# Greenhouse cucumber harvesting arm

## Who needs it, and why
Cucumber growers can't find enough pickers. They need a six-axis robot arm with a tool that holds and cuts the fruit. It rides on a greenhouse rail vehicle and fills a crate beside it. We expect to build 50 a year. It is a premium machine: unbruised fruit matters more than the last saving in cost.

## Picking
- One row at a time, always on the same side of the vehicle
- Cucumbers 30 to 40 mm thick, about 280 mm long, up to 400 g wet; stalks up to 6 mm
- Stalks cut 400 to 1,000 mm above the vehicle's top, out to 850 mm from the arm's base axis
- From plant to crate in 10 seconds, without bruises

## Limits
- Payload 5 kg at the tool flange, tool included
- Arm, tool, deck and empty crate: 45 kg at most
- Average power: 350 W at most
- If power fails, the load sinks less than 30 mm and stays there

## Must fit
- Tool flange to ISO 9409-1-50-4-M6, for later crops
- The grower's stacking crate: 460 x 300 x 222 mm, 150 N when full, lifted out by hand
- The vehicle's 48 V and 24 V supplies, CAN bus, USB computer and stop loop; its top can be drilled to suit

## Surroundings and care
- Warm, humid air, dripping water, sap and leaves; no hosing
- The tool comes off in one piece for cleaning
- A stop button on the deck

## Design

**Reach and height**

The highest cut sets the links. I let the tool flange face down, with the fruit standing 180 mm in front of the roll axis. The blade then works 82 mm below the wrist 1 axis, and the roll axis lies 111 mm beyond it. For a cut at 1,000 mm, 850 mm out, wrist 1 must stand at 1,082 mm and 559 mm from the base.

Standing straight on the vehicle, with only its mounting plates below, the arm has its shoulder at 204 mm. Wrist 1 would be 878 mm higher, more than both links together. So I put a 400 mm column under the deck, which lifts the shoulder to 604 mm. The distance to cover is then √(559² + 478²) = 735 mm. Links of 425 and 392 mm give 817, and at the top height the stalk can stand about 950 mm out.

The crate goes on two slotted rails that run forward from the column. The row is on one side only, so the other side is free for the tool's outer cable.

**What the joints must carry**

I take the 5 kg with its centre 50 mm below the flange face and 50 mm off the roll axis. That is 218 mm from wrist 1 and 1.035 m from the shoulder with the arm stretched: 51 N·m. I estimate the links beyond the shoulder at 15.6 kg, centred 0.48 m out, for another 74 N·m. The shoulder must hold 125 N·m without end, and the elbow about 55. Wrist 1 sees 10.7 N·m from the load and some 2.4 from the parts beyond it, 13.1 in all.

Two joint sizes cover this on these estimates, with only 6% in hand. One large size throughout would add about 2.3 kg at each of the last three joints, or 58 N·m at the shoulder, which takes it past its rating. The small size can't hold the shoulder at all.

I choose bought strain wave gears of 100:1 with frameless motors. The large motor gives 1.9 N·m, and 1.9 x 100 x 0.7 = 133 N·m, within the gear's mean limit of 140. At 50:1 the motor stack would have to grow from 18 to about 34 mm, and each joint with it. In the small size the gear sets the limit, at 14 N·m. Peaks are 200 and 36 N·m, so the stretched shoulder keeps 75 N·m for acceleration. A crossed roller bearing takes the tilting load at each output.

The flexible cup is clamped to its hub over a diamond-coated shim. Eight screws of 15 kN, a friction of 0.4 and a 15 mm radius hold 720 N·m, against the gear's momentary 369.

**Holding on when the power goes**

A sprung pin drops between the teeth of a bronze star on the rotor. The star is held only by friction, so that a stop at speed doesn't break the gear: 180 N x 0.3 x (19.5 + 13.5 mm) = 1.8 N·m, or 180 at the joint. With dry friction at its lowest, 0.25, it is still 148, above the 125 needed. The pin may have to wait for the next tooth. That is up to 0.6° at shoulder and elbow and 0.9° at a wrist, about 20 mm at the load.

**Housings and tubes**

At 50 robots a year the large housings come to 150. That pays for a pattern and a core box, not for a die-casting tool. They are A356 sand castings with 4 mm walls, milled at the seats, and the sloping caps are sintered PA12. The links are 6061 tubes with turned ends bonded in; dowels set their length. At 200 N·m the upper arm's thinnest ring, 82.55 mm outside with a 3.5 mm wall, sees 12 MPa before the dowel hole's notch is counted. Trebled there, it is 36, against a fatigue strength of about 95.

Every seam is a spigot in a collar with eight radial screws, an O-ring inside and a rubber band over the screw heads. Lip seals close the turning outputs, and foam gaskets the caps.

**The tool**

One servo could both grip and cut, but then the blade would move each time the fruit is let go. I use two.

The grip servo's 1 N·m passes through 14 and 32 teeth and is shared by two geared fingers: 1.14 N·m each, or 22 N at 52 mm. At a friction of 0.4, 16 N a finger holds 12.8 N, three times a 400 g fruit. The jaws close to about 15 mm and open far beyond 40.

The stalk runs into an 8 mm slot in a hardened steel fork, and a blade swings across it. The crank has its least leverage at mid-swing, 6.7 to 1, which still leaves 145 N at the blade's tip. I estimate that a 6 mm stalk needs 60 N. Near its shut end the crank multiplies far more: a jammed blade can load the roller with 2.1 kN and mark it, so the tool's board has to cut a stalled servo's current.

The frame is two laser-cut plates on three narrow posts, with windows that let sap drain. The fingers are sintered PA12, which gives arms, jaw and gear teeth in one piece. One camera watches the stalk; another, under the floor, watches the fruit.

**Wires that turn, and a conduit that doesn't fit inside**

Power and CAN run from board to board through the hollow joints. At each joint that they pass, the wires are tied beside the board and held again beyond the joint, and twist in between. The tool also needs 24 V, CAN and two camera cables. A wrist's cable tube has a 7.7 mm bore; the 3.8 mm bus and the 4.2 mm tool cable side by side already need 8.0. So the tool's cables go outside, in an 11.4 mm conduit that slides through two flared eyes and draws on a loop of slack under the deck.

Each large drive board sheds 5 W from its power switches through an aluminium block into the joint's metal.

**Building and servicing it**

Each gear is meshed in plain view, the motor is built aside, and its wave generator enters last. The joint is tested on the bench as a cartridge and then slid into its housing. The arm goes together from the foot outward, each stretch of wire being fed through the next joint as that is offered up. The tool is built and tested whole. Its floor has four 11 mm holes, through which the M6 flange screws and their key pass.

**Check against the brief**

- **Reach:** met; about 950 mm at the top height, and more below it.
- **Payload 5 kg:** not shown yet. With the centre I assumed, the shoulder is at 125 of 133 N·m and wrist 1 at 13.1 of 14, too close for estimated masses. The parts must be weighed and both sums redone, and a bulkier 5 kg tool must be checked.
- **Fruit and stalks:** the sizes are met, with a slot for stalks to 7.5 mm. Grip and cutting force are met on estimated friction and stalk strength.
- **Ten seconds:** to be tested. The large joints turn at 180°/s without load.
- **Bruising:** to be tested. The fruit is let go hanging, drops about 45 mm and tips over in the crate. Its upper end can land at √(3 x 9.81 x 0.28) = 2.9 m/s, as from 0.4 m, so a path that lays it down must be worked out first.
- **Mass:** met on an estimate of 40 kg, against 45.
- **Power:** to be measured. The supply is laid out for 6 A at 48 V and 1 A at 24 V, 312 W.
- **Power failure:** missed by calculation with the arm stretched, even from rest. It is about 20 mm by geometry, plus what the arm moves while the pins drop; to be tested. The shoulder gains speed on its way to the next tooth, so its star, at its lowest friction, then slips up to 0.6° x 125 / (148 - 125) = 3.3°, another 59 mm less what gear friction saves. Lowered at 180°/s, a load 1.035 m out moves 10 mm more in 3 ms. The stars need more teeth and a higher slip torque, and the controller must cap the lowering speed, to be worked out from the pins' drop time and the star's slip; this may cost cycle time.
- **Flange and crate:** met. The flange has four M6 threads on 50 mm, a 31.5 mm recess and a 6 mm pin hole. The crate has 5.5 mm of play on each side, and its 150 N bends the rails by about 0.4 mm.
- **Vehicle:** met. The column's foot has four M8 threads on 112 x 52 mm, and the cables for 48 V, 24 V, CAN, USB and the stop loop end there. The vehicle must also hold a braking resistor.
- **Drips and sap:** joints, boxes, servos and the stop button are sealed, to be tested. The cameras have no stated sealing yet. They must be bought in a drip-proof version. Humid air passes the arm's vent, so the drive boards need a protective coating.
- **Tool in one piece:** met, once its plugs and cable ties are undone.
- **Stop button:** met. Beside the foot, the arm's plug would leave room for a finger but not for a palm. So a sealed box with a 40 mm head stands on the deck rail away from the row, between foot and crate. It is 310 mm from the base axis, and the shoulder's housing swings out to about 220. The vehicle's own palm buttons must be in the same loop.
- **Cost:** not costed.

Some weak spots stay open. The conduit bends tightly far from the working pose, so it is a wearing part, and the controller must forbid some combined wrist and base poses. After a large move its slack may have to be drawn back by hand, so it needs a spring return. Travel is limited by software alone; a separate limit must keep the wires from overtwisting. A brake stop at full speed can dent the large star, which then needs a look; the new star must take that blow. A fingertip pressed into the stalk slot can meet the blade, so the slot is cleared only with the stop pressed. That rule isn't enough: the vehicle needs a safety scanner in the stop loop, which cuts the cutter's power before a hand can reach the slot. Leaves may trip it and cost picking time.

Still open, and not yet in the model that follows:

- **Holds up release:** the scanner, the brake stars, the lowering speed, the joint loads, the travel limit, the conduit's return, the cutter's current cut-off, the board coating and the fruit's path into the crate.
- **Can follow during trials:** drip-proof cameras.

design.py (build123d, millimetres) builds the pieces and their assembly, and ends with product, the parts list, where each made piece names the folder of its shop programs. Its other words: bodies: what moves as one, the first standing still; joins: how the copies of a body hold; joints: a tree, each at 0 in the pose drawn; holds_by: the pair that keeps a setting, or hand, or load; stops: copies that meet at the end of a range; loops: pins that close a linkage; couples: gears, screws, belts and cables; order: each copy with the way it comes from, and how far; show: about six seconds of the product at work; stands: false if it is held, hung or bolted down; mounted: what a wall, door or bench holds; comes_out: pulls right out; along: threaded on before the wire is fixed; part_of: the larger machine; carries: the load of its use; yearly: how many are made in a year; spec: the ratings, loads, sizes and flows of such a product; drives: what moves each axis; tools: tool points with their payload; unit: two parts of one bought reducer or screw; harnesses: wires and cables with their ends, holds and runs, cut to length; tolerances: datums, sizes and fits that matter, by piece. Part 1 of 4:

FILE: design.py
"""Cucumber harvesting robot: a six-axis 5 kg arm with a cut-and-grip tool, on its deck beside a crate."""
from math import acos, atan2, cos, degrees, dist, pi, radians, sin, tan
from types import SimpleNamespace as Sizes

from build123d import *


# ---------------------------------------------------------------- axes
SHOULDER_HEIGHT = 169.2  # mounting face to J2
SHOULDER_OFFSET = 148.4  # J1 to the upper arm, and back to the forearm
UPPER_ARM = 425
FOREARM = 392
WRIST_OFFSET = 110.7  # forearm to J5, and J4 to J6
FLANGE_OFFSET = 96.7  # J5 to the tool face
POSE = (0, -2, 80, 12, 90, -72)  # J1 to J6, from the arm standing straight up
TRAVEL = (360, 360, 165, 360, 360, 360)  # each way

# ---------------------------------------------------------------- seams: a spigot in a collar, radial screws, a rubber band over them
SEAM_SCREWS = 8
SEAM_START = 22.5
SEAM_GAP = 1  # collar's end to the neighbour, and collar's floor above its own face
BAND_GAP = 0.4
BAND_STRETCH = 0.02  # a band is drawn with its free bore
NOSE = Sizes(length=4.5, play=0.1, wall=3.5, cord=1.5, ring=2.3)  # the spigot's nose carries an O-ring into the collar's mouth, clear of the screw holes
GLANDS = {1: (0.75, 1.3), 1.5: (1.15, 2)}  # an O-ring's cord: depth and width of its groove
LARGE_SEAM = Sizes(band=117, width=16, collar=110, bore=100, mouth=92, screw=5, screw_length=12)
FOREARM_SEAM = Sizes(band=108, width=16, collar=102, bore=92, mouth=84, screw=5, screw_length=12)
SMALL_SEAM = Sizes(band=78, width=11, collar=72, bore=65, mouth=59, screw=3, screw_length=8)

# ---------------------------------------------------------------- fits and screws
# Cap screws are class 12.9, button and countersunk ones 10.9, all in silver zinc flake. Each goes in with sealing thread lock.
SLIP = 0.04  # off the shaft, on diameter
PRESS = 0.03
JOURNAL = 0.01  # k5
BOND = 0.06
NIP = 0.05  # a clamped bearing stands so far out of its seat, which is faced to the measured bearing
EDGE = 0.5
CLEAR = {2: 2.4, 2.5: 2.9, 3: 3.4, 4: 4.5, 5: 5.5, 6: 6.6, 8: 9}
CAP_HEAD = {2: (3.8, 1.5), 2.5: (4.5, 2), 3: (5.5, 2.5), 4: (7, 3), 5: (8.5, 4), 6: (10, 5), 8: (13, 6)}  # ISO 4762: head, key
BUTTON_HEAD = {2.2: (4.2, 1.8, 1.5), 2.9: (5.6, 2.2, 2), 3: (5.7, 1.65, 2), 8: (14, 4.4, 5)}  # ISO 7049 and 7380: head, height, key
SUNK_HEAD = 2.24  # ISO 10642: head over thread diameter
SUNK_BELOW = 0.3
TAPPING_PILOT = {2.2: 1.7, 2.9: 2.3}
DOWEL = Sizes(d=6, length=12, tight=0.02, loose=0.03)  # its holes are reamed so much under or over size

# ---------------------------------------------------------------- housings and caps
# A housing is a bend from its output face (z = -face) to its branch face (x = branch).
# belly and corner: the width and the outer corner (-x, z) of the mitre that the bend is drawn toward.
# rim: the cap's seat, as (height on the axis, tilt). crown: the cap's flat, as (x, z, tilt, rear, front, half width, edge radius).
MITRE_PULL = 2.5
WALL = 4
CORE_RADIUS = 2.5
CAP_WALL = 2.5
CAP_FULLNESS = 9
CAP_SCREW = 2.5
CAP_FLOOR = 4.5
CAP_THREAD = 4.2  # blind
CAP_FOOT = 5  # four feet stand on the housing and set the squeeze of the gasket
GASKET = Sizes(thick=2, fitted=1.35, inset=0.3, width=3, play=0.4, lobe=9.5)  # closed-cell EPDM foam, drawn free
CAP_INSET = 6.2
CAP_NOTCH = Sizes(width=4.6, lip=1)
CAP_BOSS = 8
CAP_BOSS_LENGTH = 7
LARGE_SHELL = Sizes(face=70, seam=LARGE_SEAM, branch=SHOULDER_OFFSET - 70 - LARGE_SEAM.width, face_d=118, belly=122, corner=(63, 63),
                    rim=(19, 47), crown=(-11, 59, 14, 47, 35, 46, 8), screws=(18, 149))
ELBOW_SHELL = Sizes(face=LARGE_SHELL.branch, seam=FOREARM_SEAM, branch=59.5, face_d=117, belly=118, corner=(57, 50),
                    rim=(14, 45), crown=(-19, 19, 45, 58, 54, 47, 6), screws=(30, 150))
SMALL_SHELL = Sizes(face=53, seam=SMALL_SEAM, branch=WRIST_OFFSET - 53 - SMALL_SEAM.width, face_d=79, belly=92, corner=(48, 45),
                    rim=(10.5, 37), crown=(-10, 44, 10, 31, 26, 33, 6), screws=(27, 147))

# ---------------------------------------------------------------- drives
# rated: the torque at the joint without end, the lesser of motor x ratio x 0.7 and the largest mean torque of the gear.
# peak: within the repeated peak of the gear. speed: without load. preload, clutch: newtons of the rear bearing's spring and of the brake's.
RATIO = 100
# Absolute encoder rings, each with a master and a nonius track on its face; track: the radius between the two, over which the chip lies.
RING_56 = Sizes(bore=41, d=56, pairs=64, track=24.3, chip="iC-MU")
RING_34 = Sizes(bore=20.4, d=34.5, pairs=32, track=13.5, chip="iC-MU150")
RING_30 = Sizes(bore=13.6, d=30, pairs=32, track=11.25, chip="iC-MU")
# Brake solenoids. Pin, screws and the star's teeth take the blow of the star when the pin drops at full speed
LARGE_SOLENOID = Sizes(name="Large brake", length=14, ears=18, screw=3, screw_length=6, pin=4, plunger=5)
SMALL_SOLENOID = Sizes(name="Brake", length=12, ears=15, screw=2, screw_length=5, pin=2.5, plunger=4)
LARGE = Sizes(name="Large", shell=LARGE_SHELL, seam=LARGE_SEAM, rated=133, peak=200, speed=180,
              ring=7, ring_rim=3, ring_bore=77.5, recess=111.6, case=96, case_rim=5, case_pcd=104, case_screws=12, case_screw=4, case_screw_length=16, land=9,
              seal=(70, 80, 5), roller=(60, 90, 13), roller_pitch=74.2,
              hub_pcd=50, hub_screws=8, hub_screw=5, hub_screw_length=30, hub_rim=3, dish=7, dish_d=62, pilot=3, dowel=(6, 16), dowel_pcd=50,
              gear=85, gear_width=10, gear_pcd=75, gear_screws=16, gear_screw=4, gear_screw_length=20, gear_pitch=63.5,
              cup=22, cup_boss=40, cup_boss_height=5, cup_bore=20, cup_pcd=30, cup_screw=6, cup_screw_length=16,
              web=6.5, ball=(25, 37, 7), ball_inner=28.8, seat=24, shaft_bore=21, hub_seat=3.4, tail=3, tube=18.8, tube_stock=(19.05, 1.2),
              stack=18, winding=5.5, stator_rim=2.2, stator_bore=63, rotor_bore=51, motor_screw_length=35,
              clamp=Sizes(d=50, pcd=44, skirt=2.2, screw=2.5, screw_length=8), preload=50, clutch=180,
              plate=5, plate_pcd=90.5, star=28, star_teeth=6, motor_ring=RING_56, output_ring=RING_34, carrier=27,
              tooth_width=8, solenoid=LARGE_SOLENOID, hub_step=1.8, web_chamfer=2.5,
              board=92, post_radius=40.5, posts=(42, 145, 270), lead_radius=37, lead_angle=76, lead_bush=(6, 8, 6, 12, 1), mouth_bush=(16, 18, 17, 24, 1), bundle=4.4,
              pegged=((26.8, 318, -71),))
SMALL = Sizes(name="Small", shell=SMALL_SHELL, seam=SMALL_SEAM, rated=14, peak=36, speed=225,
              ring=5.5, ring_rim=2.5, ring_bore=45, recess=73, case=60, case_rim=4, case_pcd=66, case_screws=8, case_screw=3, case_screw_length=12, land=6.5,
              seal=(40, 47, 4), roller=(30, 55, 10), roller_pitch=42.1,
              hub_pcd=23, hub_screws=6, hub_screw=3, hub_screw_length=20, hub_rim=2, dish=3, dish_d=32, pilot=2, dowel=(2.5, 10), dowel_pcd=25.2,
              gear=50, gear_width=6, gear_pcd=44, gear_screws=8, gear_screw=3, gear_screw_length=12, gear_pitch=35.56,
              cup=17.5, cup_boss=23, cup_boss_height=3, cup_bore=11, cup_pcd=17, cup_screw=4, cup_screw_length=10,
              web=5.5, ball=(15, 24, 5), ball_inner=17.9, seat=13.5, shaft_bore=11.5, hub_seat=3.6, tail=1.4, tube=9.3, tube_stock=(9.525, 0.9),
              stack=8, winding=4, stator_rim=1.6, stator_bore=35, rotor_bore=26, motor_screw_length=25,
              clamp=Sizes(d=34, pcd=29.5, skirt=1.7, screw=2, screw_length=6), preload=30, clutch=60,
              plate=4.5, plate_pcd=55, star=15, star_teeth=4, motor_ring=RING_30, output_ring=RING_30, carrier=18,
              tooth_width=5.6, solenoid=SMALL_SOLENOID, hub_step=1, web_chamfer=1.4,
              board=58, post_radius=23, posts=(38, 165, 270), lead_radius=20.5, lead_angle=64, lead_bush=(4, 5.5, 4, 9.5, 0.75), mouth_bush=(8, 10, 15, 15, 1), bundle=3.8,
              pegged=((21.5, 184, 92), (17.2, 0, 0)))
BOARD_FLATS = Sizes(angle=66, radius=41)  # on the large board, where the housing narrows toward its branch
PEGS = Sizes(d=1.7, ahead=7.18, pitch=7.5)  # of a Nano-Fit socket; pegged: the radius and angle of its pins, and the way it faces
ROTOR_OVERHANG = 2
ROTOR_SHOULDER = 0.8
AIR_GAP = 0.6
PLATE_PILOT = 1.5
PLATE_SCREW = 2.5
PLATE_SCREWS = 2  # these keep the motor together on the bench
PLATE_START = 70
MOTOR_SCREWS = 4  # through rear plate and motor case into the drive case
MOTOR_START = 25
MOTOR_RIM = 1.5  # from the seam of the two cases to the stator's shoulder
LEDGE_PLAY = 2.5  # the circular spline's ledge round the cup, on diameter
FRICTION_SHIM = 0.15
TUBE_STOP = 1
BEARING_LIP = 1
CLAMP = Sizes(screws=4, nip=0.15, gap=0.4)  # of the fixed bearing; nip: to the motor case, gap: to the rotor
BRAKE_SPRING = Sizes(free=5.6, shim=0.3)
STAR = 1.9
STAR_TOOTH = 3
STAR_PLAY = 0.3
ENCODER_RING = 2
RING_GAP = 1.5  # from a ring's face to the board: the soldered chip's 1, and 0.5 of air
CARRIER = Sizes(pilot=1.5, flange=1, height=4.5, tube=4, screw=2.5, screw_length=4, screw_z=2.4)
CIRCLIP = Sizes(groove=22.9, width=1.3, thick=1.2, back=3, lug=4.4, lug_width=4, gap=4.2, eye=2)  # DIN 471, 24 x 1.2
HEAT_BLOCK = Sizes(x=14, y=31.75, thick=9.525, radius=36.5, screws=9.5, screw=3, pad=1.9)  # under the large bridge; its pad is drawn free
ANCHOR = Sizes(width=7, foot=2, web=2, gap=2.8, knee=5.8, height=10.2, shelf=1.5, tie=9)
FUNNEL = Sizes(play=0.9, wall=0.8, length=5.5, radius=2)
GRIP_LENGTH = 8
CASE_CORD = 1
BEARING_CORD = 1.5
CUP_PILOT = 2
WAVE_SPRING = 0.5
BUSH_LENGTH = 6
POST = 11
BOARD = 1.6
SOLENOID = Sizes(width=10, height=7.5, ear=1.5, stroke=2.5, gap=1, axis=3)  # of both sizes

for j in (LARGE, SMALL):
    j.z_face = -j.shell.face
    j.z_flange = j.z_face - j.seam.width + SEAM_GAP
    j.z_roller = j.z_face + j.ring
    j.z_shoulder = j.z_roller + j.roller[2]
    j.z_land = j.z_roller + j.case_rim
    j.z_hub = j.z_roller + j.pilot
    j.z_cup = j.z_shoulder + j.hub_rim
    j.z_shim = j.z_cup - FRICTION_SHIM
    j.z_gear = j.z_cup + j.cup
    j.z_web = j.z_gear + j.gear_width
    j.z_front = j.z_web + BEARING_LIP
    j.z_stack = j.z_web + j.web + EDGE + j.winding
    j.z_split = j.z_stack - MOTOR_RIM
    j.z_skirt = j.z_front + j.ball[2] - j.clamp.skirt
    j.z_clamp = j.z_stack - ROTOR_OVERHANG - ROTOR_SHOULDER - CLAMP.gap
    j.z_plate = j.z_stack + j.stack + j.winding + EDGE
    j.z_top = j.z_plate + j.plate
    j.z_rear = j.z_top - BEARING_LIP - WAVE_SPRING - j.ball[2]
    j.z_spring = j.z_rear + j.ball[2] + BRAKE_SPRING.shim
    j.z_star = j.z_top + 2
    j.z_clutch = j.z_star + STAR
    j.z_clip = j.z_clutch + j.hub_seat
    j.z_tail = j.z_clip + j.tail
    j.z_board = j.z_top + POST
    j.z_motor_ring = j.z_board - RING_GAP - ENCODER_RING
    j.z_output_ring = j.z_board + BOARD + RING_GAP
    j.z_carrier = j.z_output_ring + ENCODER_RING
    j.z_tube = j.z_carrier + CARRIER.tube
    j.z_case_ring = j.z_land + 0.6 * j.land
    j.tube_bore = j.tube_stock[0] - 2 * j.tube_stock[1]
    j.ledge = j.gear_screw_length - j.gear_width
    j.motor_thread = j.motor_screw_length - (j.z_top - j.z_split) + 1

# ---------------------------------------------------------------- tubes, foot, tool flange
TUBE_WALL = 4
TUBE_LAP = 25
TUBE_SEAT_WALL = 3.5  # where the ends are bored
TUBE_BOND = 0.1
TUBE_GAP = 0.3  # from a faced end to its flare, filled with glue: the dowel alone sets the link's length
UPPER_TUBE = Sizes(d=82.55, dowel=0)  # dowel: the side on which one clocks each end to the tube
FOREARM_TUBE = Sizes(d=76.2, dowel=180)
UPPER_END = Sizes(flare=114, lip=4, round=5, slope=13, blend=16, length=26, mouth=82, bore=66)
FOREARM_ROOT = Sizes(flare=107, lip=10, round=16, slope=17, blend=6, length=30, mouth=74, bore=60)
FOREARM_TIP = Sizes(flare=78, lip=2, round=8, slope=5, blend=8, length=8, mouth=54, bore=48)
PORT_SCREWS = (267, 281, 295)  # three blanking screws in the upper arm, from J2
FOOT_HEIGHT = SHOULDER_HEIGHT - LARGE_SHELL.face - LARGE_SEAM.width
FOOT = Sizes(d=173, rim=8, neck=118, waist=54, blend=60, wall=6, pcd=144, seat=19, pocket=19, boss=26, dowel_pcd=160, turn=8,
             dowels=((0, 6.02), (180, 6.3)))  # one dowel locates, the other clocks
PAD = Sizes(y=-84, width=50, height=54, proud=2)  # the foot's face for the junction box, cast proud and milled
BOX = Sizes(width=46, height=38, depth=16, wall=2.5, z=30, screws=(36, 28), socket_x=-5, way=22, foot=5.5)
VENT = Sizes(hole=4, stem=4.3, head=8, high=3, z=8)  # lets the sealed arm breathe
FLANGE = Sizes(body=77, d=63, nose=8, pcd=50, recess=31.5, recess_depth=6, pin=6, pin_depth=7, thread=11.5, floor=16)  # ISO 9409-1-50-4-M6
FLANGE_HEIGHT = FLANGE_OFFSET - SMALL_SHELL.face - SMALL_SEAM.width

# ---------------------------------------------------------------- deck
COLUMN = Sizes(x=140, y=80, corner=12, wall=4, ports=(112, 52), port_boss=18, grooves=4, pitch=22, groove=0.8, height=400)
RAIL = Sizes(size=40, slot=8.2, lip=4.5, groove=20, deep=12.25, corner=3, mouth=0.5, y=110, start=-160, length=1020)  # 40 x 40 profile, slot 8
CROSS_RAILS = (-140, 100, 840)
DECK_PLATE = Sizes(x=280, y=260, thick=15.88, middle=-20)
DECK_SCREWS = [(x, y) for x in (-100, 100) for y in (-RAIL.y, RAIL.y)]
CROSS_SCREWS = [(x, y) for x in CROSS_RAILS[:2] for y in (-56, 56)]
CABLE_HOLE = (-87, -75)
BOND_SCREW = (-34, -70)  # under the deck plate, for the lead that bonds the anodised deck to the vehicle
GROMMET = Sizes(hole=20, bore=15, rim=26, lip=2, bead=21.5)
LOCK_WASHER = Sizes(bore=8.7, d=13.5, thick=2.5)
WIDE_WASHER = Sizes(bore=8.4, d=24, thick=2)  # ISO 7093, sunk into the guide arm's nylon foot
TIE_MOUNT = Sizes(length=26, width=9, high=6, ear=2, bridge=10, thread=5)
STOP_TIE = Pos(-78, 0) * Rot(0, 0, 100)  # from the stop button
FOOT_TIE = Pos(0, -30)
WRIST_TIE = Rot(0, 0, 240) * Pos(18, 0, SMALL.z_flange) * Rot(180, 0, 0)  # on a small output flange
COLUMN_TIES = (Pos(-40, -COLUMN.y / 2, 140) * Rot(90, 0, 0), Pos(-COLUMN.x / 2, 0, 140) * Rot(0, -90, -90))
ADAPTER = Sizes(d=200, thick=19.05, pcd=186, screws=8, start=22.5)
CRATE = Sizes(x=460, y=300, z=222, middle=612, wall=2.5, rib=14, foot=6, band=40, bead=56, field=236, step=85, post=56, ribs=(-134, -68, 0, 68, 134))
HOLDER = Sizes(thick=2.28, radius=3, play=5.5, high=54, low=31, corner=56, ramp=26, relief=1)
HOLDER_SCREWS = [(x, y) for x in (-170, 170) for y in (-RAIL.y, RAIL.y)]
STOP_BUTTON = Sizes(at=(290, RAIL.y), head=40, neck=30, high=85, base=68, base_high=50, entry=12, ears=92, ear=3, turn=30)  # on the rail away from the row
STOP_PLATE = Sizes(x=145, y=63.5, thick=9.525, middle=-22.5, screws=40)
STOP_SCREWS = [(STOP_BUTTON.at[0] + side * STOP_PLATE.screws / 2, STOP_BUTTON.at[1]) for side in (-1, 1)]
SOCKET_STEM = 10
SOCKET_NOSE = 11
PLUG_OUTLET = (-14, 0, 15)
CONDUIT = 11.4
EYE = Sizes(bore=22, d=42, length=24, flare=14, edge=1.2)  # the conduit slides in two of these
CAP_GUIDE = Sizes(side=140, lean=47, reach=122, turn=18, dip=18, stem=((16, -9), (27, -9), (53, 42), (25, 64)), thick=16, edge=4)  # from the middle of the elbow joint; the stem's corners from the eye
GUIDE_ARM = Sizes(x=-112, screws=(32, 64), foot=98, thick=14, high=34, root=(38, 32), neck=20, neck_at=(16, 0, 3), turn=50, reach=178, lean=(-42, 22), tie=(50, 15), saddle=(12, 24, 22))  # behind the far rail
DECK_Z = COLUMN.height + DECK_PLATE.thick
MOUNT_Z = DECK_Z + ADAPTER.thick

# ---------------------------------------------------------------- tool: x toward the fruit, z = 0 on the flange
TOOL = Sizes(front=145, height=85, plate=6.35, corner=4, socket_d=16, key_hole=11)
TOP_OUTLINE = ((-34, -22), (-18, -33), (84, -33), (98, -48), (138, -48), (TOOL.front, -38), (TOOL.front, 48), (40, 48), (20, 34), (-20, 34), (-34, 20))
FLOOR_OUTLINE = ((-34, -38), (-18, -38), (-12, -32), (20, -32), (34, -48), (46, -48), (60, -28), (98, -28), (118, -48), (140, -48), (140, 40), (124, 48), (38, 48), (-26, 36), (-34, 26))
FLOOR_WINDOWS = (((91, 26), 46, 26), ((34, 6), 14, 44))  # middle, length, width; sap and water drain here
FRAME_POST = Sizes(y=43, foot=18, foot_high=10, waist=8, radius=4, screws=10, thread=7)
FRAME_POSTS = ((54, FRAME_POST.y), (129, -FRAME_POST.y))
CABLE_POST = Sizes(at=(1, -26), tie=-52)
CONDUIT_SEAT = Sizes(high=15, tilt=12, ear=4, base=38, throat=12.4, start=19, flare=24, sweep=38, wall=2)
TOOL_PILOT = 20
TOOL_FLOOR = TOOL.plate - TOOL.height
FRUIT = Sizes(x=180, d=38, top=12, length=283, straight=-76, bow=24, stalk=5, drop=45)
MODULE = 2  # of pinion and sector
FINGER_MODULE = 3
PRESSURE_ANGLE = 25
ROOT_RADIUS = 0.38  # modules
FINGER_TEETH = 12  # of a whole wheel
FINGER_TEETH_KEPT = 4  # those that face the other finger; they clear tray and shield over the whole travel
PINION_TEETH = 14
SECTOR = Sizes(teeth=32, kept=5, mesh=172, web=14, web_from=135, web_radius=0.8, blend=4)  # on the right finger; mesh: the direction in which the pinion lies
GEAR_WIDTH = 18  # the teeth bear the servo stalled on one finger alone
PINION_WIDTH = 16
BACKLASH = 0.5
FINGER = Sizes(x=128, y=FINGER_MODULE * FINGER_TEETH / 2, pin=6, bore=6.2, hub=16, neck=-30, arm=12, root=13, play=0.4, opens=25, shuts=13)
JAW = Sizes(top=-21, bottom=-92, thick=2.4, wing=14, vee=18, corner=6, toe=11, toe_proud=3)
GRIP_PAD = Sizes(width=11, height=54, z=-53, thick=4, squeeze=0.4)
SERVO = Sizes(length=40.4, width=20, ears=54.5, ear=2.5, holes=(49.5, 10), up=10, down=26.7, middle=-10.1, horn=20, horn_top=17, horn_pcd=14, hole=4.4)
SERVO_POST = 35
PINION_AT = tuple((Pos(FINGER.x, -FINGER.y) * Rot(0, 0, SECTOR.mesh) * Pos(MODULE * (SECTOR.teeth + PINION_TEETH) / 2, 0)).position)[:2]
GEAR_Z = TOOL_FLOOR + SERVO_POST + SERVO.horn_top
TRAY = Sizes(wall=2, bottom=-29.3, play=0.4, leg=7, legs=((110, -30), (110, 6)))
TRAY_OUTLINE = ((FINGER.x, 17.5), (80, 17.5), (62, 0), (62, -23), (71, -31.5), (89, -31.5), (97, -42), (104, -42), (FINGER.x, -25))
SHIELD = Sizes(depth=6.5, width=40, screws=20)  # behind the fruit; with the tray it shuts the gears in

# The stalk runs into the slot of a steel fork. A crank on the servo's horn swings the blade across that slot, under a hood.
CUTTER_AT = (96, 28.5)
CUTTER_Z = -TOOL.plate - SERVO.ear  # the servo hangs under the top plate
PIVOT = (142, 0)
CRANK_SWING = 140
FORK = Sizes(z=12.7, thick=2.4, rear=122, tip=196, width=38, wing=156, side=51, slot=8, slot_start=176.5, slot_end=190, mouth=20, screws=((128, 39), (139, 28)))
CUTTER_BLOCK = Sizes(front=176, inner=22, outer=46)
FORK_DOWEL = Sizes(d=4, length=20, below=0.1, lead_in=4.6, spots=((127, 28), (139, 40)))
BLADE = Sizes(thick=1.5, play=0.03, length=46, edge=16, hub=18, overlap=0.8, bevel=25, tail=15, slot=8.2)
BLADE_BUSH = Sizes(d=6, bore=3.1, flange=10, flange_thick=1.2)
CRANK_BUSH = Sizes(d=5, bore=3.1, flange=7, flange_thick=5.8)
ROLLER = Sizes(d=8, width=3.5, play=0.05)
HOOD = Sizes(thick=6.3, nose=3.1, lip=1.2, ramp=(156, 164), wall=2, jaw_room=1.9, crank_room=4.8, screws=((152, -15), (152, 16)))
FORK.top = FORK.z + FORK.thick
BLADE_BUSH.length = BLADE_BUSH.flange_thick + BLADE.thick + 2 * BLADE.play
CRANK_BUSH.length = CRANK_BUSH.flange_thick + ROLLER.width + 2 * ROLLER.play
TAIL_MIDDLE = degrees(atan2(CUTTER_AT[1] - PIVOT[1], CUTTER_AT[0] - PIVOT[0]))
CRANK_SHUT = TAIL_MIDDLE - 180 + CRANK_SWING / 2
CRANK_PIN = tuple((Pos(*CUTTER_AT) * Rot(0, 0, CRANK_SHUT) * Pos(SERVO.horn_pcd / 2, 0)).position)[:2]
TAIL_SHUT = degrees(atan2(CRANK_PIN[1] - PIVOT[1], CRANK_PIN[0] - PIVOT[0]))
BLADE.opens = 2 * (TAIL_MIDDLE - TAIL_SHUT)

# The upper camera follows the stalk into the slot; the lower one, under the floor, sees the fruit all the way into the fingers.
CAMERA = Sizes(size=42, depth=23, x=49, z=26, screws=20, back=7, seat=34)
LOWER_CAMERA = Pos(14, -5) * Rot(180, 0, 0)  # from the floor's underside
BRACKET_SCREWS = [(CAMERA.x - CAMERA.back / 2, y) for y in (-12, 12)]
ROOF_TIES = (Pos(34, 20), Pos(44, -25) * Rot(0, 0, 90))  # of the cameras' leads, under the top plate
TOOL_BOX = Sizes(width=78, height=66, depth=40, wall=3, x=-26, screws=(68, 56), foot=5.5, lid=3, socket=27, boss=4, lugs=62, lug=8, leads=((-31, 14), (-31, -14)))
LEAD_GROMMET = Sizes(hole=6, bore=3.2, rim=9, lip=1.5, bead=7.5)
TOOL_BOARD = Sizes(x=56, y=50, at=(2, 0), holes=(48, 42), screw=2.2)

HALF_ROUND = range(0, 181, 10)
UP = (Align.CENTER, Align.CENTER, Align.MIN)
DOWN = (Align.CENTER, Align.CENTER, Align.MAX)


# ================================================================ sketches and bodies that several pieces share
def polar(radius, angle):
    return radius * cos(radians(angle)), radius * sin(radians(angle))


def half_section(*corners):
    """A turned piece's outline through (diameter, z); a third number is a chamfer, or a radius if negative."""
    with BuildSketch() as sketch:
        with BuildLine():
            Polyline([(d / 2, z) for d, z, *_ in corners], close=True)
        make_face()
        for d, z, size in (c for c in corners if len(c) == 3):
            corner = sketch.vertices().sort_by_distance((d / 2, z, 0))[0]
            if size > 0:
                chamfer(corner, size)
            else:
                fillet(corner, -size)
    return Plane.XZ * sketch.face()


def sleeve(bore, d, z, length):
    with BuildPart() as ring:
        with BuildSketch(Plane.XY.offset(z)):
            Circle(d / 2)
            Circle(bore / 2, mode=Mode.SUBTRACT)
        extrude(amount=length)
    return ring.part


def closed(skins, planes):
    """The solid inside curved skins whose open ends lie in the planes."""
    edges = [edge for skin in skins for edge in skin.edges()]
    ends = [Face(Wire([e for e in edges if abs(plane.to_local_coords(e @ 0.5).Z) < 0.01])) for plane in planes]
    return Solid(Shell([*skins, *ends])).fix()


def bend(shell, wall=0):
    """The flowing body of a housing, swept from its round face past the mitre to its round branch; with a wall, the room inside it."""
    face, branch, belly = (d / 2 - wall for d in (shell.face_d, shell.seam.band, shell.belly))
    sections = (((face, -shell.face), (-face, -shell.face), face),
                ((face, -branch), (wall - shell.corner[0], shell.corner[1] - wall), belly),
                ((shell.branch, -branch), (shell.branch, branch), branch))
    weights = [[pull, pull / 3, pull / 3, pull] for pull in (1, MITRE_PULL, 1)]  # each section is a half ellipse
    halves = [Face.make_bezier_surface([[(a, 0, b), (a, 2 * side * half, b), (c, 2 * side * half, d), (c, 0, d)] for (a, b), (c, d), half in sections], weights) for side in (1, -1)]
    return closed(halves, (face_plane(shell), branch_plane(shell)))


def tilted(x, z, tilt):
    return Plane((x, 0, z), x_dir=(cos(radians(tilt)), 0, sin(radians(tilt))), z_dir=(-sin(radians(tilt)), 0, cos(radians(tilt))))


def rim_plane(shell):
    return tilted(0, *shell.rim)


def branch_plane(shell):
    return Plane((shell.branch, 0, 0), x_dir=(0, 0, 1), z_dir=(1, 0, 0))


def face_plane(shell):
    return Plane((0, 0, -shell.face), x_dir=(1, 0, 0), z_dir=(0, 0, -1))


def rim_points(shell, angles, inset=0):
    """Points round the cap's seat, at angles from the branch side."""
    body, plane, points = bend(shell), rim_plane(shell), []
    middle = plane.origin - plane.x_dir * shell.rim[0] * sin(radians(shell.rim[1]))
    for angle in angles:
        way = plane.x_dir * cos(radians(angle)) + plane.y_dir * sin(radians(angle))
        reach = max((p - middle).dot(way) for p, _ in body.find_intersection_points(Axis(middle, way)))
        points.append(middle + way * (reach - inset))
    return points


def cap_screw_spots(shell):
    """The four cap screws, as (x, y) on the cap's seat."""
    spots = [rim_plane(shell).to_local_coords(p) for p in rim_points(shell, shell.screws, CAP_INSET)]
    return [(round(p.X, 1), side * round(p.Y, 1)) for p in spots for side in (1, -1)]


def cap_screw_places(shell, height=0):
    return [rim_plane(shell).location * Pos(x, y, height) for x, y in cap_screw_spots(shell)]


def seam_screw_places(seam):
    """Heads of the radial screws, in the frame of the collar's face."""
    return [Rot(0, 0, SEAM_START + k * 360 / SEAM_SCREWS) * Pos(seam.collar / 2 - SUNK_BELOW, 0, seam.width / 2) * Rot(0, 90, 0) for k in range(SEAM_SCREWS)]


def spigot_thread(seam):
    """Depth of the radial threads in a spigot."""
    return round(seam.screw_length + SUNK_BELOW - (seam.collar - seam.bore) / 2 + 0.4 * seam.screw)


def spigot_end(seam, z, bore):
    """The corners of a spigot's end at z, from the bore of its nose outward."""
    nose, tip = seam.mouth - NOSE.play, z - NOSE.length
    return (bore, tip, EDGE), (nose, tip, 0.3), (nose, z), (seam.bore - SLIP, z, EDGE)


def gland(d, z, cord):
    """The groove of an O-ring that seals at z in a bore d, as (root, start, width)."""
    depth, width = GLANDS[cord]
    return d - 2 * depth, z - width / 2, width


def nose_gland(seam, z):
    return gland(seam.mouth, z - NOSE.ring, NOSE.cord)


def groove(root, start, width):
    return sleeve(root, root + 4, start, width)


def spigot_holes(seam, at):
    sunk = (seam.collar - seam.bore) / 2 - SUNK_BELOW
    return [at * place * Pos(0, 0, -sunk) for place in seam_screw_places(seam)]


def collar_room(seam):
    """What is machined out of a collar: its bore with a lead-in, its mouth and the countersunk holes."""
    end = seam.width - SEAM_GAP
    with BuildPart() as room:
        revolve(half_section((0, -WALL - 1), (seam.mouth, -WALL - 1), (seam.mouth, SEAM_GAP, EDGE), (seam.bore, SEAM_GAP),
                             (seam.bore, end - EDGE), (seam.bore + 4 * EDGE, end + EDGE), (0, end + EDGE)), Axis.Z)
        with Locations(*seam_screw_places(seam)):
            Cylinder(CLEAR[seam.screw] / 2, seam.screw_length, align=DOWN)
            with Locations((0, 0, 1)):
                Cone(0, SUNK_HEAD * seam.screw / 2 + 1, SUNK_HEAD * seam.screw / 2 + 1, align=DOWN)
    return room.part


def housing_room(shell, floor, case=0):
    """The cored room of a housing, with the bosses of the cap screws left standing."""
    with BuildPart() as room:
        add(bend(shell, WALL))
        split(bisect_by=Plane.XY.offset(floor))
        split(bisect_by=branch_plane(shell).offset(-WALL), keep=Keep.BOTTOM)
        fillet(room.faces().filter_by(GeomType.PLANE).edges(), CORE_RADIUS)
        with Locations(*cap_screw_places(shell)):
            Cylinder(CAP_BOSS / 2, 2 * CAP_BOSS_LENGTH, mode=Mode.SUBTRACT)
        if case:
            with Locations((0, 0, floor)):
                Cylinder(case / 2 + 1, -floor, align=UP)
    return room.part


def gear_outline(module, teeth, start, kept=None):
    """Involute spur teeth with rounded roots; the first tooth points along start. kept: the number of teeth on a sector."""
    pitch = module * teeth / 2
    base, root, tip = pitch * cos(radians(PRESSURE_ANGLE)), pitch - 1.25 * module, pitch + module
    foot = max(base, root)
    involute = lambda r: tan(acos(base / r)) - acos(base / r)
    half = lambda r: degrees((pi * module - BACKLASH) / 4 / pitch + involute(pitch) - involute(r))
    radii, below = [foot + (tip - foot) * k / 5 for k in range(6)], sorted({root, foot})
    with BuildSketch() as sketch:
        with BuildLine():
            for k in range(kept or teeth):
                a, b = start + 360 * k / teeth, start + 360 * (k + 1) / teeth
                Spline([polar(r, a - half(r)) for r in radii])
                Line(polar(tip, a - half(tip)), polar(tip, a + half(tip)))
                Spline([polar(r, a + half(r)) for r in radii[::-1]])
                b, *hub = (start, (0, 0)) if k + 1 == kept else (b,)
                Polyline(*[polar(r, a + half(foot)) for r in below[::-1]], *hub, *[polar(r, b - half(foot)) for r in below])
        make_face()
        floors = sketch.edges().filter_by(lambda edge: abs((edge @ 0.5).length - root) < 0.2)
        fillet(floors.vertices(), ROOT_RADIUS * module)
    return sketch.face()


# ================================================================ housings, caps, bands
def housing(j):
    shell, seam = j.shell, j.seam
    with BuildPart() as casting:
        add(bend(shell))
        split(bisect_by=rim_plane(shell), keep=Keep.BOTTOM)
        with Locations(branch_plane(shell)):
            Cylinder(seam.collar / 2, seam.width - SEAM_GAP, align=UP)
        add(housing_room(shell, j.z_land + j.land, j.case), mode=Mode.SUBTRACT)
        add(branch_plane(shell) * collar_room(seam), mode=Mode.SUBTRACT)
        revolve(half_section((0, j.z_face - EDGE), (j.recess + 4 * EDGE, j.z_face - EDGE), (j.recess, j.z_face + EDGE), (j.recess, j.z_land), (j.case, j.z_land, EDGE),
                             (j.case, j.z_land + j.land + 1), (0, j.z_land + j.land + 1)), Axis.Z, mode=Mode.SUBTRACT)  # seat of the drive
        with Locations((0, 0, j.z_land)), PolarLocations(j.case_pcd / 2, j.case_screws, 180 / j.case_screws):
            Cylinder(j.case_screw / 2, j.land + 1, align=UP, mode=Mode.SUBTRACT)
        with Locations(*cap_screw_places(shell)):
            Hole(CAP_SCREW / 2, CAP_THREAD)
    return casting.part


def make_large_housing():
    return housing(LARGE)


def make_small_housing():
    return housing(SMALL)


def make_elbow_housing():
    shell = ELBOW_SHELL
    with BuildPart() as casting:
        add(bend(shell))
        split(bisect_by=rim_plane(shell), keep=Keep.BOTTOM)
        add(housing_room(shell, WALL - shell.face), mode=Mode.SUBTRACT)
        for plane, seam in ((face_plane(shell), LARGE_SEAM), (branch_plane(shell), FOREARM_SEAM)):
            with Locations(plane):
                Cylinder(seam.collar / 2, seam.width - SEAM_GAP, align=UP)
            add(plane * collar_room(seam), mode=Mode.SUBTRACT)
        with Locations(*cap_screw_places(shell)):
            Hole(CAP_SCREW / 2, CAP_THREAD)
    return casting.part


def cap_body(shell, wall=0):
    """A cap rises from its seat on the housing to a slanted flat crown."""
    x, z, tilt, rear, front, half, radius = shell.crown
    crown, below = tilted(x, z, tilt).offset(-wall), rim_plane(shell).z_dir * -wall / 10
    oval = lambda inset: [crown.from_local_coords((((front if a < 90 else rear) - inset) * cos(radians(a)), (half - inset) * sin(radians(a)))) for a in HALF_ROUND]
    rails = list(zip((p + below for p in rim_points(shell, HALF_ROUND, 1.3 * wall)), oval(wall), oval(wall + 2 * radius)))
    weights = [((1 - t) ** 2, CAP_FULLNESS * t * (1 - t), t ** 2) for t in ((k / 14) ** 1.5 for k in range(15))]
    skin = Face.make_surface_from_array_of_points([[(p * a + q * b + r * c) / (a + b + c) for p, q, r in rails] for a, b, c in weights], tol=0.05, min_deg=3)
    return closed((skin, skin.mirror(Plane.XZ)), (rim_plane(shell).offset(-wall / 10), crown))


def cap(shell):
    with BuildPart() as room:
        add(cap_body(shell, CAP_WALL))
        with Locations(*cap_screw_places(shell, -1)):
            Cylinder(CAP_BOSS / 2 + 0.2, shell.face, align=UP, mode=Mode.SUBTRACT)
    with BuildPart() as cover:
        add(cap_body(shell))
        add(room.part, mode=Mode.SUBTRACT)
        split(bisect_by=rim_plane(shell).offset(GASKET.fitted))
        with Locations(*cap_screw_places(shell)):
            Cylinder(CAP_FOOT / 2, GASKET.thick, align=UP)
        with Locations(*cap_screw_places(shell, CAP_FLOOR)):
            Cylinder(CLEAR[CAP_SCREW] / 2, 3 * CAP_FLOOR, mode=Mode.SUBTRACT)
            Cylinder(CAP_HEAD[CAP_SCREW][0] / 2 + 0.4, shell.face, align=UP, mode=Mode.SUBTRACT)
    return cover.part


def make_large_cap():
    return cap(LARGE_SHELL)


def make_elbow_cap():
    return cap(ELBOW_SHELL)


def make_small_cap():
    """Its screw wells open sideways above a low lip, so no feather edge is left where they leave the steep skin."""
    with BuildPart() as cover:
        add(cap(SMALL_SHELL))
        with BuildSketch(rim_plane(SMALL_SHELL).offset(CAP_FLOOR + CAP_NOTCH.lip)):
            with Locations(*[Pos(x, y) * Rot(0, 0, degrees(atan2(y, x))) for x, y in cap_screw_spots(SMALL_SHELL)]):
                Rectangle(CAP_INSET, CAP_NOTCH.width, align=(Align.MIN, Align.CENTER))
        extrude(amount=3 * CAP_FLOOR, mode=Mode.SUBTRACT)
    return cover.part


def guide_eye():
    """Its bore is curved to the conduit's least bend."""
    with BuildPart() as eye:
        with BuildSketch(Plane.XZ) as wall:
            with Locations((EYE.bore / 2 + EYE.flare, 0)):
                Circle(EYE.flare)
            Rectangle(EYE.d, EYE.length, mode=Mode.INTERSECT)
            fillet(wall.vertices(), EYE.edge)
        revolve(axis=Axis.Z)
    return eye.part


def facing(eye, spot):
    """The eye's place, turned about its bore until x points to the side of the spot."""
    x, y, _ = Plane(eye).to_local_coords(spot)
    return eye * Rot(0, 0, degrees(atan2(y, x)))


GUIDE_PLACE = Rot(0, 0, CAP_GUIDE.side) * Rot(0, CAP_GUIDE.lean, 0) * Pos(0, 0, CAP_GUIDE.reach)
UPPER_EYE = Pos(GUIDE_PLACE.position) * Rot(0, 0, CAP_GUIDE.turn) * Rot(90 + CAP_GUIDE.dip, 0, 0)


def make_guide_cap():
    """The elbow joint's cap, with the conduit's upper eye on a stem."""
    g, side = CAP_GUIDE, Plane(facing(UPPER_EYE, Vector()) * Rot(90, 0, 0))
    with BuildPart() as stem:
        with BuildSketch(side):
            Polygon(*g.stem, align=None)
        extrude(amount=g.thick / 2, both=True)
        fillet(stem.edges(), g.edge)
        add(cap_body(LARGE_SHELL, CAP_WALL / 2), mode=Mode.SUBTRACT)
    with BuildPart() as cover:
        add(cap(LARGE_SHELL))
        add(stem.part)
        add(UPPER_EYE * guide_eye())
    return cover.part


def gasket(shell):
    """Lies between a housing and its cap, in the frame of the cap's seat."""
    with BuildPart() as seal:
        with BuildSketch():
            for inset, mode in ((GASKET.inset, Mode.ADD), (GASKET.inset + GASKET.width, Mode.SUBTRACT)):
                half = [tuple(rim_plane(shell).to_local_coords(p))[:2] for p in rim_points(shell, HALF_ROUND, inset)]
                with BuildLine():
                    for k in range(0, len(half) - 1, 2):
                        ThreePointArc(half[k:k + 3])
                    mirror(about=Plane.XZ)
                make_face(mode=mode)
            with Locations(*cap_screw_spots(shell)):
                Circle(GASKET.lobe / 2)
                Circle((CAP_FOOT + GASKET.play) / 2, mode=Mode.SUBTRACT)
        extrude(amount=GASKET.thick)
    return seal.part


def make_large_gasket():
    return gasket(LARGE_SHELL)


def make_elbow_gasket():
    return gasket(ELBOW_SHELL)


def make_small_gasket():
    return gasket(SMALL_SHELL)


def o_ring(bore, cord):
    with BuildPart() as ring:
        Torus((bore + cord) / 2, cord / 2)
    return ring.part


def seam_ring_size(seam):
    return round(seam.mouth - 2 * NOSE.cord), NOSE.cord


def band_bore(seam):
    return round(seam.collar * (1 - BAND_STRETCH), 1)


def band(seam):
    return sleeve(band_bore(seam), seam.band, 0, seam.width - BAND_GAP)


def make_large_band():
    return band(LARGE_SEAM)


def make_forearm_band():
    return band(FOREARM_SEAM)


def make_small_band():
    return band(SMALL_SEAM)


# ================================================================ tubes, foot, tool flange
UPPER_SPAN = UPPER_ARM - 2 * LARGE_SHELL.branch  # between the two collars' faces
FOREARM_SPAN = FOREARM - ELBOW_SHELL.branch - SMALL_SHELL.branch


def tube_end_section(tube, end, seam):
    """A flared end: its spigot sits in a collar, its plug is bonded and dowelled into the tube."""
    butt, plug = seam.width + end.length, tube.d - 2 * TUBE_SEAT_WALL - TUBE_BOND
    return half_section(*spigot_end(seam, SEAM_GAP, end.mouth), (seam.bore - SLIP, seam.width), (end.flare, seam.width),
                        (end.flare, seam.width + end.lip, -end.round), (tube.d, seam.width + end.lip + end.slope, -end.blend), (tube.d, butt), (plug, butt),
                        (plug, butt + TUBE_LAP, 1), (end.bore, butt + TUBE_LAP, EDGE), (end.bore, butt - 4), (end.mouth, seam.width))


def tube_dowel_place(tube, z):
    return Rot(0, 0, tube.dowel) * Pos(tube.d / 2, 0, z) * Rot(0, 90, 0)


def end_dowel_place(tube, end, seam):
    return tube_dowel_place(tube, seam.width + end.length + TUBE_LAP / 2) * Pos(0, 0, -TUBE_SEAT_WALL)


def tube_dowel_places(tube):
    return [tube_dowel_place(tube, z) for z in (tube.ends[0] + TUBE_LAP / 2, tube.ends[1] - TUBE_LAP / 2)]


def tube_end(tube, end, seam):
    with BuildPart() as flare:
        revolve(tube_end_section(tube, end, seam), Axis.Z)
        add(groove(*nose_gland(seam, SEAM_GAP)), mode=Mode.SUBTRACT)
        with Locations(*spigot_holes(seam, Pos())):
            Hole(seam.screw / 2, (seam.bore - end.mouth) / 2 + 1)  # through the wall
        with Locations(end_dowel_place(tube, end, seam)):
            Hole((DOWEL.d - DOWEL.tight) / 2, DOWEL.length)
    return flare.part


def make_upper_arm_end():
    return tube_end(UPPER_TUBE, UPPER_END, LARGE_SEAM)


def make_forearm_root():
    return tube_end(FOREARM_TUBE, FOREARM_ROOT, FOREARM_SEAM)


def make_forearm_tip():
    return tube_end(FOREARM_TUBE, FOREARM_TIP, SMALL_SEAM)


UPPER_TUBE.ends = (LARGE_SEAM.width + UPPER_END.length, UPPER_SPAN - LARGE_SEAM.width - UPPER_END.length)
FOREARM_TUBE.ends = (FOREARM_SEAM.width + FOREARM_ROOT.length, FOREARM_SPAN - SMALL_SEAM.width - FOREARM_TIP.length)
PORTS = [Pos(-UPPER_TUBE.d / 2, 0, z - LARGE_SHELL.branch) * Rot(0, -90, 0) for z in PORT_SCREWS]


def link_tube_section(tube):
    low, high = tube.ends[0] + TUBE_GAP, tube.ends[1] - TUBE_GAP
    bore, seat, lap = tube.d - 2 * TUBE_WALL, tube.d - 2 * TUBE_SEAT_WALL, TUBE_LAP + 1
    return half_section((seat, low, EDGE), (tube.d, low), (tube.d, high), (seat, high, EDGE), (seat, high - lap), (bore, high - lap), (bore, low + lap), (seat, low + lap))


def link_tube(tube):
    with BuildPart() as link:
        revolve(link_tube_section(tube), Axis.Z)
        with Locations(*tube_dowel_places(tube)):
            Hole((DOWEL.d + DOWEL.loose) / 2, TUBE_WALL + 1)
    return link.part


def make_upper_arm_tube():
    with BuildPart() as tube:
        add(link_tube(UPPER_TUBE))
        with Locations(*PORTS):
            Hole(3 / 2, TUBE_WALL + 1)
    return tube.part


def make_forearm_tube():
    return link_tube(FOREARM_TUBE)


PAD_PLANE = Plane((0, PAD.y, BOX.z), x_dir=(1, 0, 0), z_dir=(0, -1, 0))


def foot_body(stock=0):
    """The foot's cast outside, with the pad for the junction box."""
    with BuildPart() as body:
        revolve(half_section((0, -stock), (FOOT.d + stock / 8, -stock), (FOOT.d - 1, FOOT.rim, -6), (FOOT.neck + 2, FOOT.waist, -FOOT.blend), (FOOT.neck, FOOT_HEIGHT), (0, FOOT_HEIGHT)), Axis.Z)
        with BuildSketch(Plane.XY.offset(-stock)):
            with Locations((0, PAD.y - 2 * PAD.proud)):
                Rectangle(PAD.width + 3, 45, align=(Align.CENTER, Align.MIN))
        with BuildSketch(Plane.XY.offset(PAD.height)):
            with Locations((0, PAD.y - PAD.proud)):
                Rectangle(PAD.width, 45, align=(Align.CENTER, Align.MIN))
        pad = loft(mode=Mode.PRIVATE)
        add(pad.fillet(4, pad.edges().group_by(Axis.Z)[-1].filter_by(Axis.Y)))
        fillet(body.edges(Select.NEW), CORE_RADIUS)
    return body.part


def foot_room():
    with BuildPart() as room:
        revolve(half_section((0, -2), (FOOT.dowel_pcd - 12, -2), (FOOT.dowel_pcd - 14, FOOT.rim + 10, -6), (FOOT.neck + 2 - 2 * FOOT.wall, FOOT.waist - 2, -FOOT.blend),
                             (FOOT.neck - 2 * FOOT.wall, FOOT_HEIGHT - WALL, -3), (0, FOOT_HEIGHT - WALL)), Axis.Z)
        with Locations((0, 0, -4)), PolarLocations(FOOT.pcd / 2, 4, 45):
            Cone(FOOT.boss / 2, FOOT.boss / 2 + 2, FOOT.waist + 10, align=UP, mode=Mode.SUBTRACT)
    return room.part


def make_foot():
    """Its milled sole is bedded in anaerobic flange sealant, which keeps water out and leaves the joint rigid."""
    with BuildPart() as foot:
        add(foot_body())
        split(bisect_by=PAD_PLANE, keep=Keep.BOTTOM)
        add(foot_room(), mode=Mode.SUBTRACT)
        with Locations((0, 0, FOOT_HEIGHT)):
            Cylinder(LARGE_SEAM.collar / 2, LARGE_SEAM.width - SEAM_GAP, align=UP)
        add(Pos(0, 0, FOOT_HEIGHT) * collar_room(LARGE_SEAM), mode=Mode.SUBTRACT)
        with Locations((0, 0, FOOT.seat)), PolarLocations(FOOT.pcd / 2, 4, 45):
            Hole(CLEAR[8] / 2, FOOT.seat)
            Cylinder(FOOT.pocket / 2, FOOT.waist, align=UP, mode=Mode.SUBTRACT)
        for angle, d in FOOT.dowels:
            with Locations(polar(FOOT.dowel_pcd / 2, angle)):
                Hole(d / 2, 8)
        with Locations(PAD_PLANE):
            Hole(BOX.way / 2, 30)
            with GridLocations(*BOX.screws, 2, 2):
                Hole(3 / 2, 7)
    return foot.part


def box_room(box):
    with BuildSketch() as room:
        RectangleRounded(box.width - 2 * box.wall, box.height - 2 * box.wall, 2)
        with GridLocations(*box.screws, 2, 2):
            Circle(GASKET.lobe / 2, mode=Mode.SUBTRACT)
    return room.face()


VENT_PLACE = Pos(0, BOX.height / 2, VENT.z) * Rot(-90, 0, 0)


def make_vent_plug():
    with BuildPart() as plug:
        revolve(half_section((0, -BOX.wall), (VENT.stem, -BOX.wall, EDGE), (VENT.stem, 0), (VENT.head, 0), (VENT.head, VENT.high, -1.5), (0, VENT.high)), Axis.Z)
    return plug.part

def make_junction_box():
    with BuildPart() as box:
        with BuildSketch(Plane.XY.offset(GASKET.fitted)):
            RectangleRounded(BOX.width, BOX.height, 4)
        extrude(amount=BOX.depth - GASKET.fitted)
        fillet(box.edges().group_by(Axis.Z)[-1], 1.2)
        extrude(box_room(BOX), BOX.depth - BOX.wall, mode=Mode.SUBTRACT)
        with GridLocations(*BOX.screws, 2, 2):
            Cylinder(BOX.foot / 2, GASKET.thick, align=UP)
        with Locations((0, 0, BOX.depth)):
            with GridLocations(*BOX.screws, 2, 2):
                CounterBoreHole(CLEAR[3] / 2, 3, 5)
            with Locations((BOX.socket_x, 0)):
                Hole(TOOL.socket_d / 2 + 0.15)
        with Locations(VENT_PLACE):
            Hole(VENT.hole / 2, BOX.wall + 1)
    return box.part


def box_gasket(box):
    with BuildPart() as seal:
        with BuildSketch():
            RectangleRounded(box.width, box.height, 4)
            add(box_room(box), mode=Mode.SUBTRACT)
            with GridLocations(*box.screws, 2, 2):
                Circle((box.foot + GASKET.play) / 2, mode=Mode.SUBTRACT)
        extrude(amount=GASKET.thick)
    return seal.part


def make_box_gasket():
    return box_gasket(BOX)


def tool_flange_section():
    f, s, top = FLANGE, SMALL_SEAM, FLANGE_HEIGHT + SMALL_SEAM.width - SEAM_GAP
    return half_section((0, f.recess_depth), (f.recess, f.recess_depth), (f.recess, 0, EDGE), (f.d, 0, EDGE), (f.d, f.nose - 2), (f.body, f.nose - 2, 2), (f.body, FLANGE_HEIGHT),
                        (s.collar, FLANGE_HEIGHT), (s.collar, top), (s.bore, top, EDGE), (s.bore, FLANGE_HEIGHT + SEAM_GAP), (s.mouth, FLANGE_HEIGHT + SEAM_GAP, EDGE), (s.mouth, f.floor), (0, f.floor))


def make_tool_flange():
    with BuildPart() as flange:
        revolve(tool_flange_section(), Axis.Z)
        add(Pos(0, 0, FLANGE_HEIGHT) * collar_room(SMALL_SEAM), mode=Mode.SUBTRACT)
        with PolarLocations(FLANGE.pcd / 2, 4, 45):
            Hole(6 / 2, FLANGE.thread)
        with Locations((FLANGE.pcd / 2, 0)):
            Hole(FLANGE.pin / 2, FLANGE.pin_depth)
        with Locations((FLANGE.pcd / 2, 0, FLANGE.pin_depth)):
            Cone(FLANGE.pin / 2 - 0.1, 0, 0.29 * FLANGE.pin, align=UP, mode=Mode.SUBTRACT)  # the drill's point
    return flange.part


# ================================================================ the drive of a joint, in two sizes
def case_section(j):
    """One bore centres both the circular spline and the motor."""
    seat, way, under, (depth, width) = j.gear + SLIP / 2, j.gear_pitch + LEDGE_PLAY, j.z_gear - j.ledge, GLANDS[BEARING_CORD]
    return half_section((j.roller[1], j.z_roller + depth, 0.3), (j.roller[1] + 2 * width, j.z_roller + depth), (j.roller[1] + 2 * width, j.z_roller + NIP, 0.2),  # an O-ring lies round the roller bearing
                        (j.recess - 0.6, j.z_roller + NIP, EDGE), (j.recess - 0.6, j.z_land, EDGE), (j.case - SLIP, j.z_land), (j.case - SLIP, j.z_split, EDGE),
                        (seat, j.z_split, EDGE), (seat, j.z_gear), (way, j.z_gear, 0.3), (way, under, EDGE), (j.gear, under), (j.gear, j.z_shoulder, EDGE), (j.roller[1], j.z_shoulder))


def case_gland(j):
    return gland(j.case, j.z_case_ring, CASE_CORD)


def drive_case(j):
    with BuildPart() as case:
        revolve(case_section(j), Axis.Z)
        add(groove(*case_gland(j)), mode=Mode.SUBTRACT)
        with Locations((0, 0, j.z_land)), PolarLocations(j.case_pcd / 2, j.case_screws, 180 / j.case_screws):
            Hole(CLEAR[j.case_screw] / 2, j.case_rim)
        with Locations((0, 0, j.z_gear)), PolarLocations(j.gear_pcd / 2, j.gear_screws):
            Hole(j.gear_screw / 2, j.ledge)
        with Locations((0, 0, j.z_split)), PolarLocations(j.plate_pcd / 2, MOTOR_SCREWS, MOTOR_START):
            Hole(PLATE_SCREW / 2, j.motor_thread)
    return case.part


def motor_case_section(j):
    """It seats on the drive case alone: the chamfer of its web stands clear of the circular spline."""
    top, floor, heads, recess = j.z_plate + PLATE_PILOT, j.z_web + j.web, j.z_web + j.gear_screw + EDGE, j.z_skirt - CLAMP.nip
    stator, coils, way, boss = j.gear + SLIP, j.gear - 2 * j.stator_rim + 0.6, j.ball[1] - 3, j.gear_pcd - CAP_HEAD[j.gear_screw][0] - 1
    return half_section((way, j.z_web), (boss, j.z_web, j.web_chamfer), (boss, heads), (j.gear, heads, EDGE), (j.gear, j.z_split), (j.case - 0.2, j.z_split, 0.3), (j.case - 0.2, top, 0.3),
                        (stator, top, EDGE), (stator, j.z_stack), (coils, j.z_stack), (coils, floor), (j.clamp.d + 0.6, floor), (j.clamp.d + 0.6, recess),
                        (j.ball[1], recess, 0.3), (j.ball[1], j.z_front), (way, j.z_front))


def motor_case(j):
    """Its spigot goes into the drive case with flange sealant, which keeps the gear's grease in."""
    c, top = j.clamp, j.z_plate + PLATE_PILOT
    with BuildPart() as case:
        revolve(motor_case_section(j), Axis.Z)
        with Locations(Pos(0, 0, j.z_web) * Rot(180, 0, 0)), PolarLocations(c.pcd / 2, CLAMP.screws):
            CounterSinkHole(CLEAR[c.screw] / 2, SUNK_HEAD * c.screw / 2 + SUNK_BELOW, j.web, counter_sink_angle=90)
        with Locations((0, 0, top)):
            with PolarLocations(j.plate_pcd / 2, PLATE_SCREWS, PLATE_START):
                Hole(PLATE_SCREW / 2, 6)
            with PolarLocations(j.plate_pcd / 2, MOTOR_SCREWS, MOTOR_START):
                Hole(CLEAR[PLATE_SCREW] / 2, top - j.z_split)
    return case.part


def bearing_clamp_section(j):
    bore, way, lip = j.ball[1] + 0.1, j.ball[1] - 3, j.z_front + j.ball[2]
    return half_section((bore, j.z_skirt, 0.3), (j.clamp.d, j.z_skirt, 0.3), (j.clamp.d, j.z_clamp, 0.2), (way, j.z_clamp), (way, lip), (bore, lip))


def bearing_clamp(j):
    """Screwed down on the front bearing's outer ring, which so takes the wave generator's thrust both ways.
    The rear bearing floats under its wave spring."""
    with BuildPart() as ring:
        revolve(bearing_clamp_section(j), Axis.Z)
        with Locations((0, 0, j.z_clamp)), PolarLocations(j.clamp.pcd / 2, CLAMP.screws):
            Hole(j.clamp.screw / 2)
    return ring.part


def bearing_ring_section(j):
    boss, rim = j.case_pcd - CAP_HEAD[j.case_screw][0] - 2, j.z_roller - j.ring_rim
    return half_section((j.seal[1], j.z_face, EDGE), (boss, j.z_face, EDGE), (boss, rim), (j.recess - 0.1, rim, 0.3), (j.recess - 0.1, j.z_roller, 0.3),
                        (j.ring_bore, j.z_roller, 0.3), (j.ring_bore, j.z_face + j.seal[2]), (j.seal[1], j.z_face + j.seal[2]))


def bearing_ring(j):
    with BuildPart() as ring:
        revolve(bearing_ring_section(j), Axis.Z)
        with Locations((0, 0, j.z_roller)), PolarLocations(j.case_pcd / 2, j.case_screws, 180 / j.case_screws):
            Hole(CLEAR[j.case_screw] / 2, j.ring)
    return ring.part


def output_flange_section(j):
    spigot, back, way, pilot, hollow = j.seam.bore - SLIP, j.z_face - SEAM_GAP, j.mouth_bush[1], j.z_hub - 0.3, j.seam.mouth - 2 * NOSE.wall
    return half_section((way, j.z_flange + j.dish, EDGE), (j.dish_d, j.z_flange + j.dish, -1), (j.dish_d, j.z_flange, EDGE), (hollow, j.z_flange, -1), *spigot_end(j.seam, j.z_flange, hollow),
                        (spigot, back, EDGE), (j.seal[0], back), (j.seal[0], j.z_roller, EDGE), (j.roller[0] - SLIP, j.z_roller), (j.roller[0] - SLIP, pilot, EDGE), (way, pilot, EDGE))


def output_flange(j):
    with BuildPart() as flange:
        revolve(output_flange_section(j), Axis.Z)
        add(groove(*nose_gland(j.seam, j.z_flange)), mode=Mode.SUBTRACT)
        with Locations((0, 0, j.z_hub)):
            with PolarLocations(j.hub_pcd / 2, j.hub_screws, 180 / j.hub_screws):
                Hole(CLEAR[j.hub_screw] / 2, j.hub_screw_length)
            with PolarLocations(j.dowel_pcd / 2, 2):
                Hole((j.dowel[0] + DOWEL.loose) / 2, j.hub_screw_length)
        with Locations(*spigot_holes(j.seam, Pos(0, 0, j.z_flange - SEAM_GAP))):
            Hole(j.seam.screw / 2, spigot_thread(j.seam))
        if j is SMALL:
            with Locations(*tie_screw_places(WRIST_TIE)):
                Hole(3 / 2, TIE_MOUNT.thread)
    return flange.part
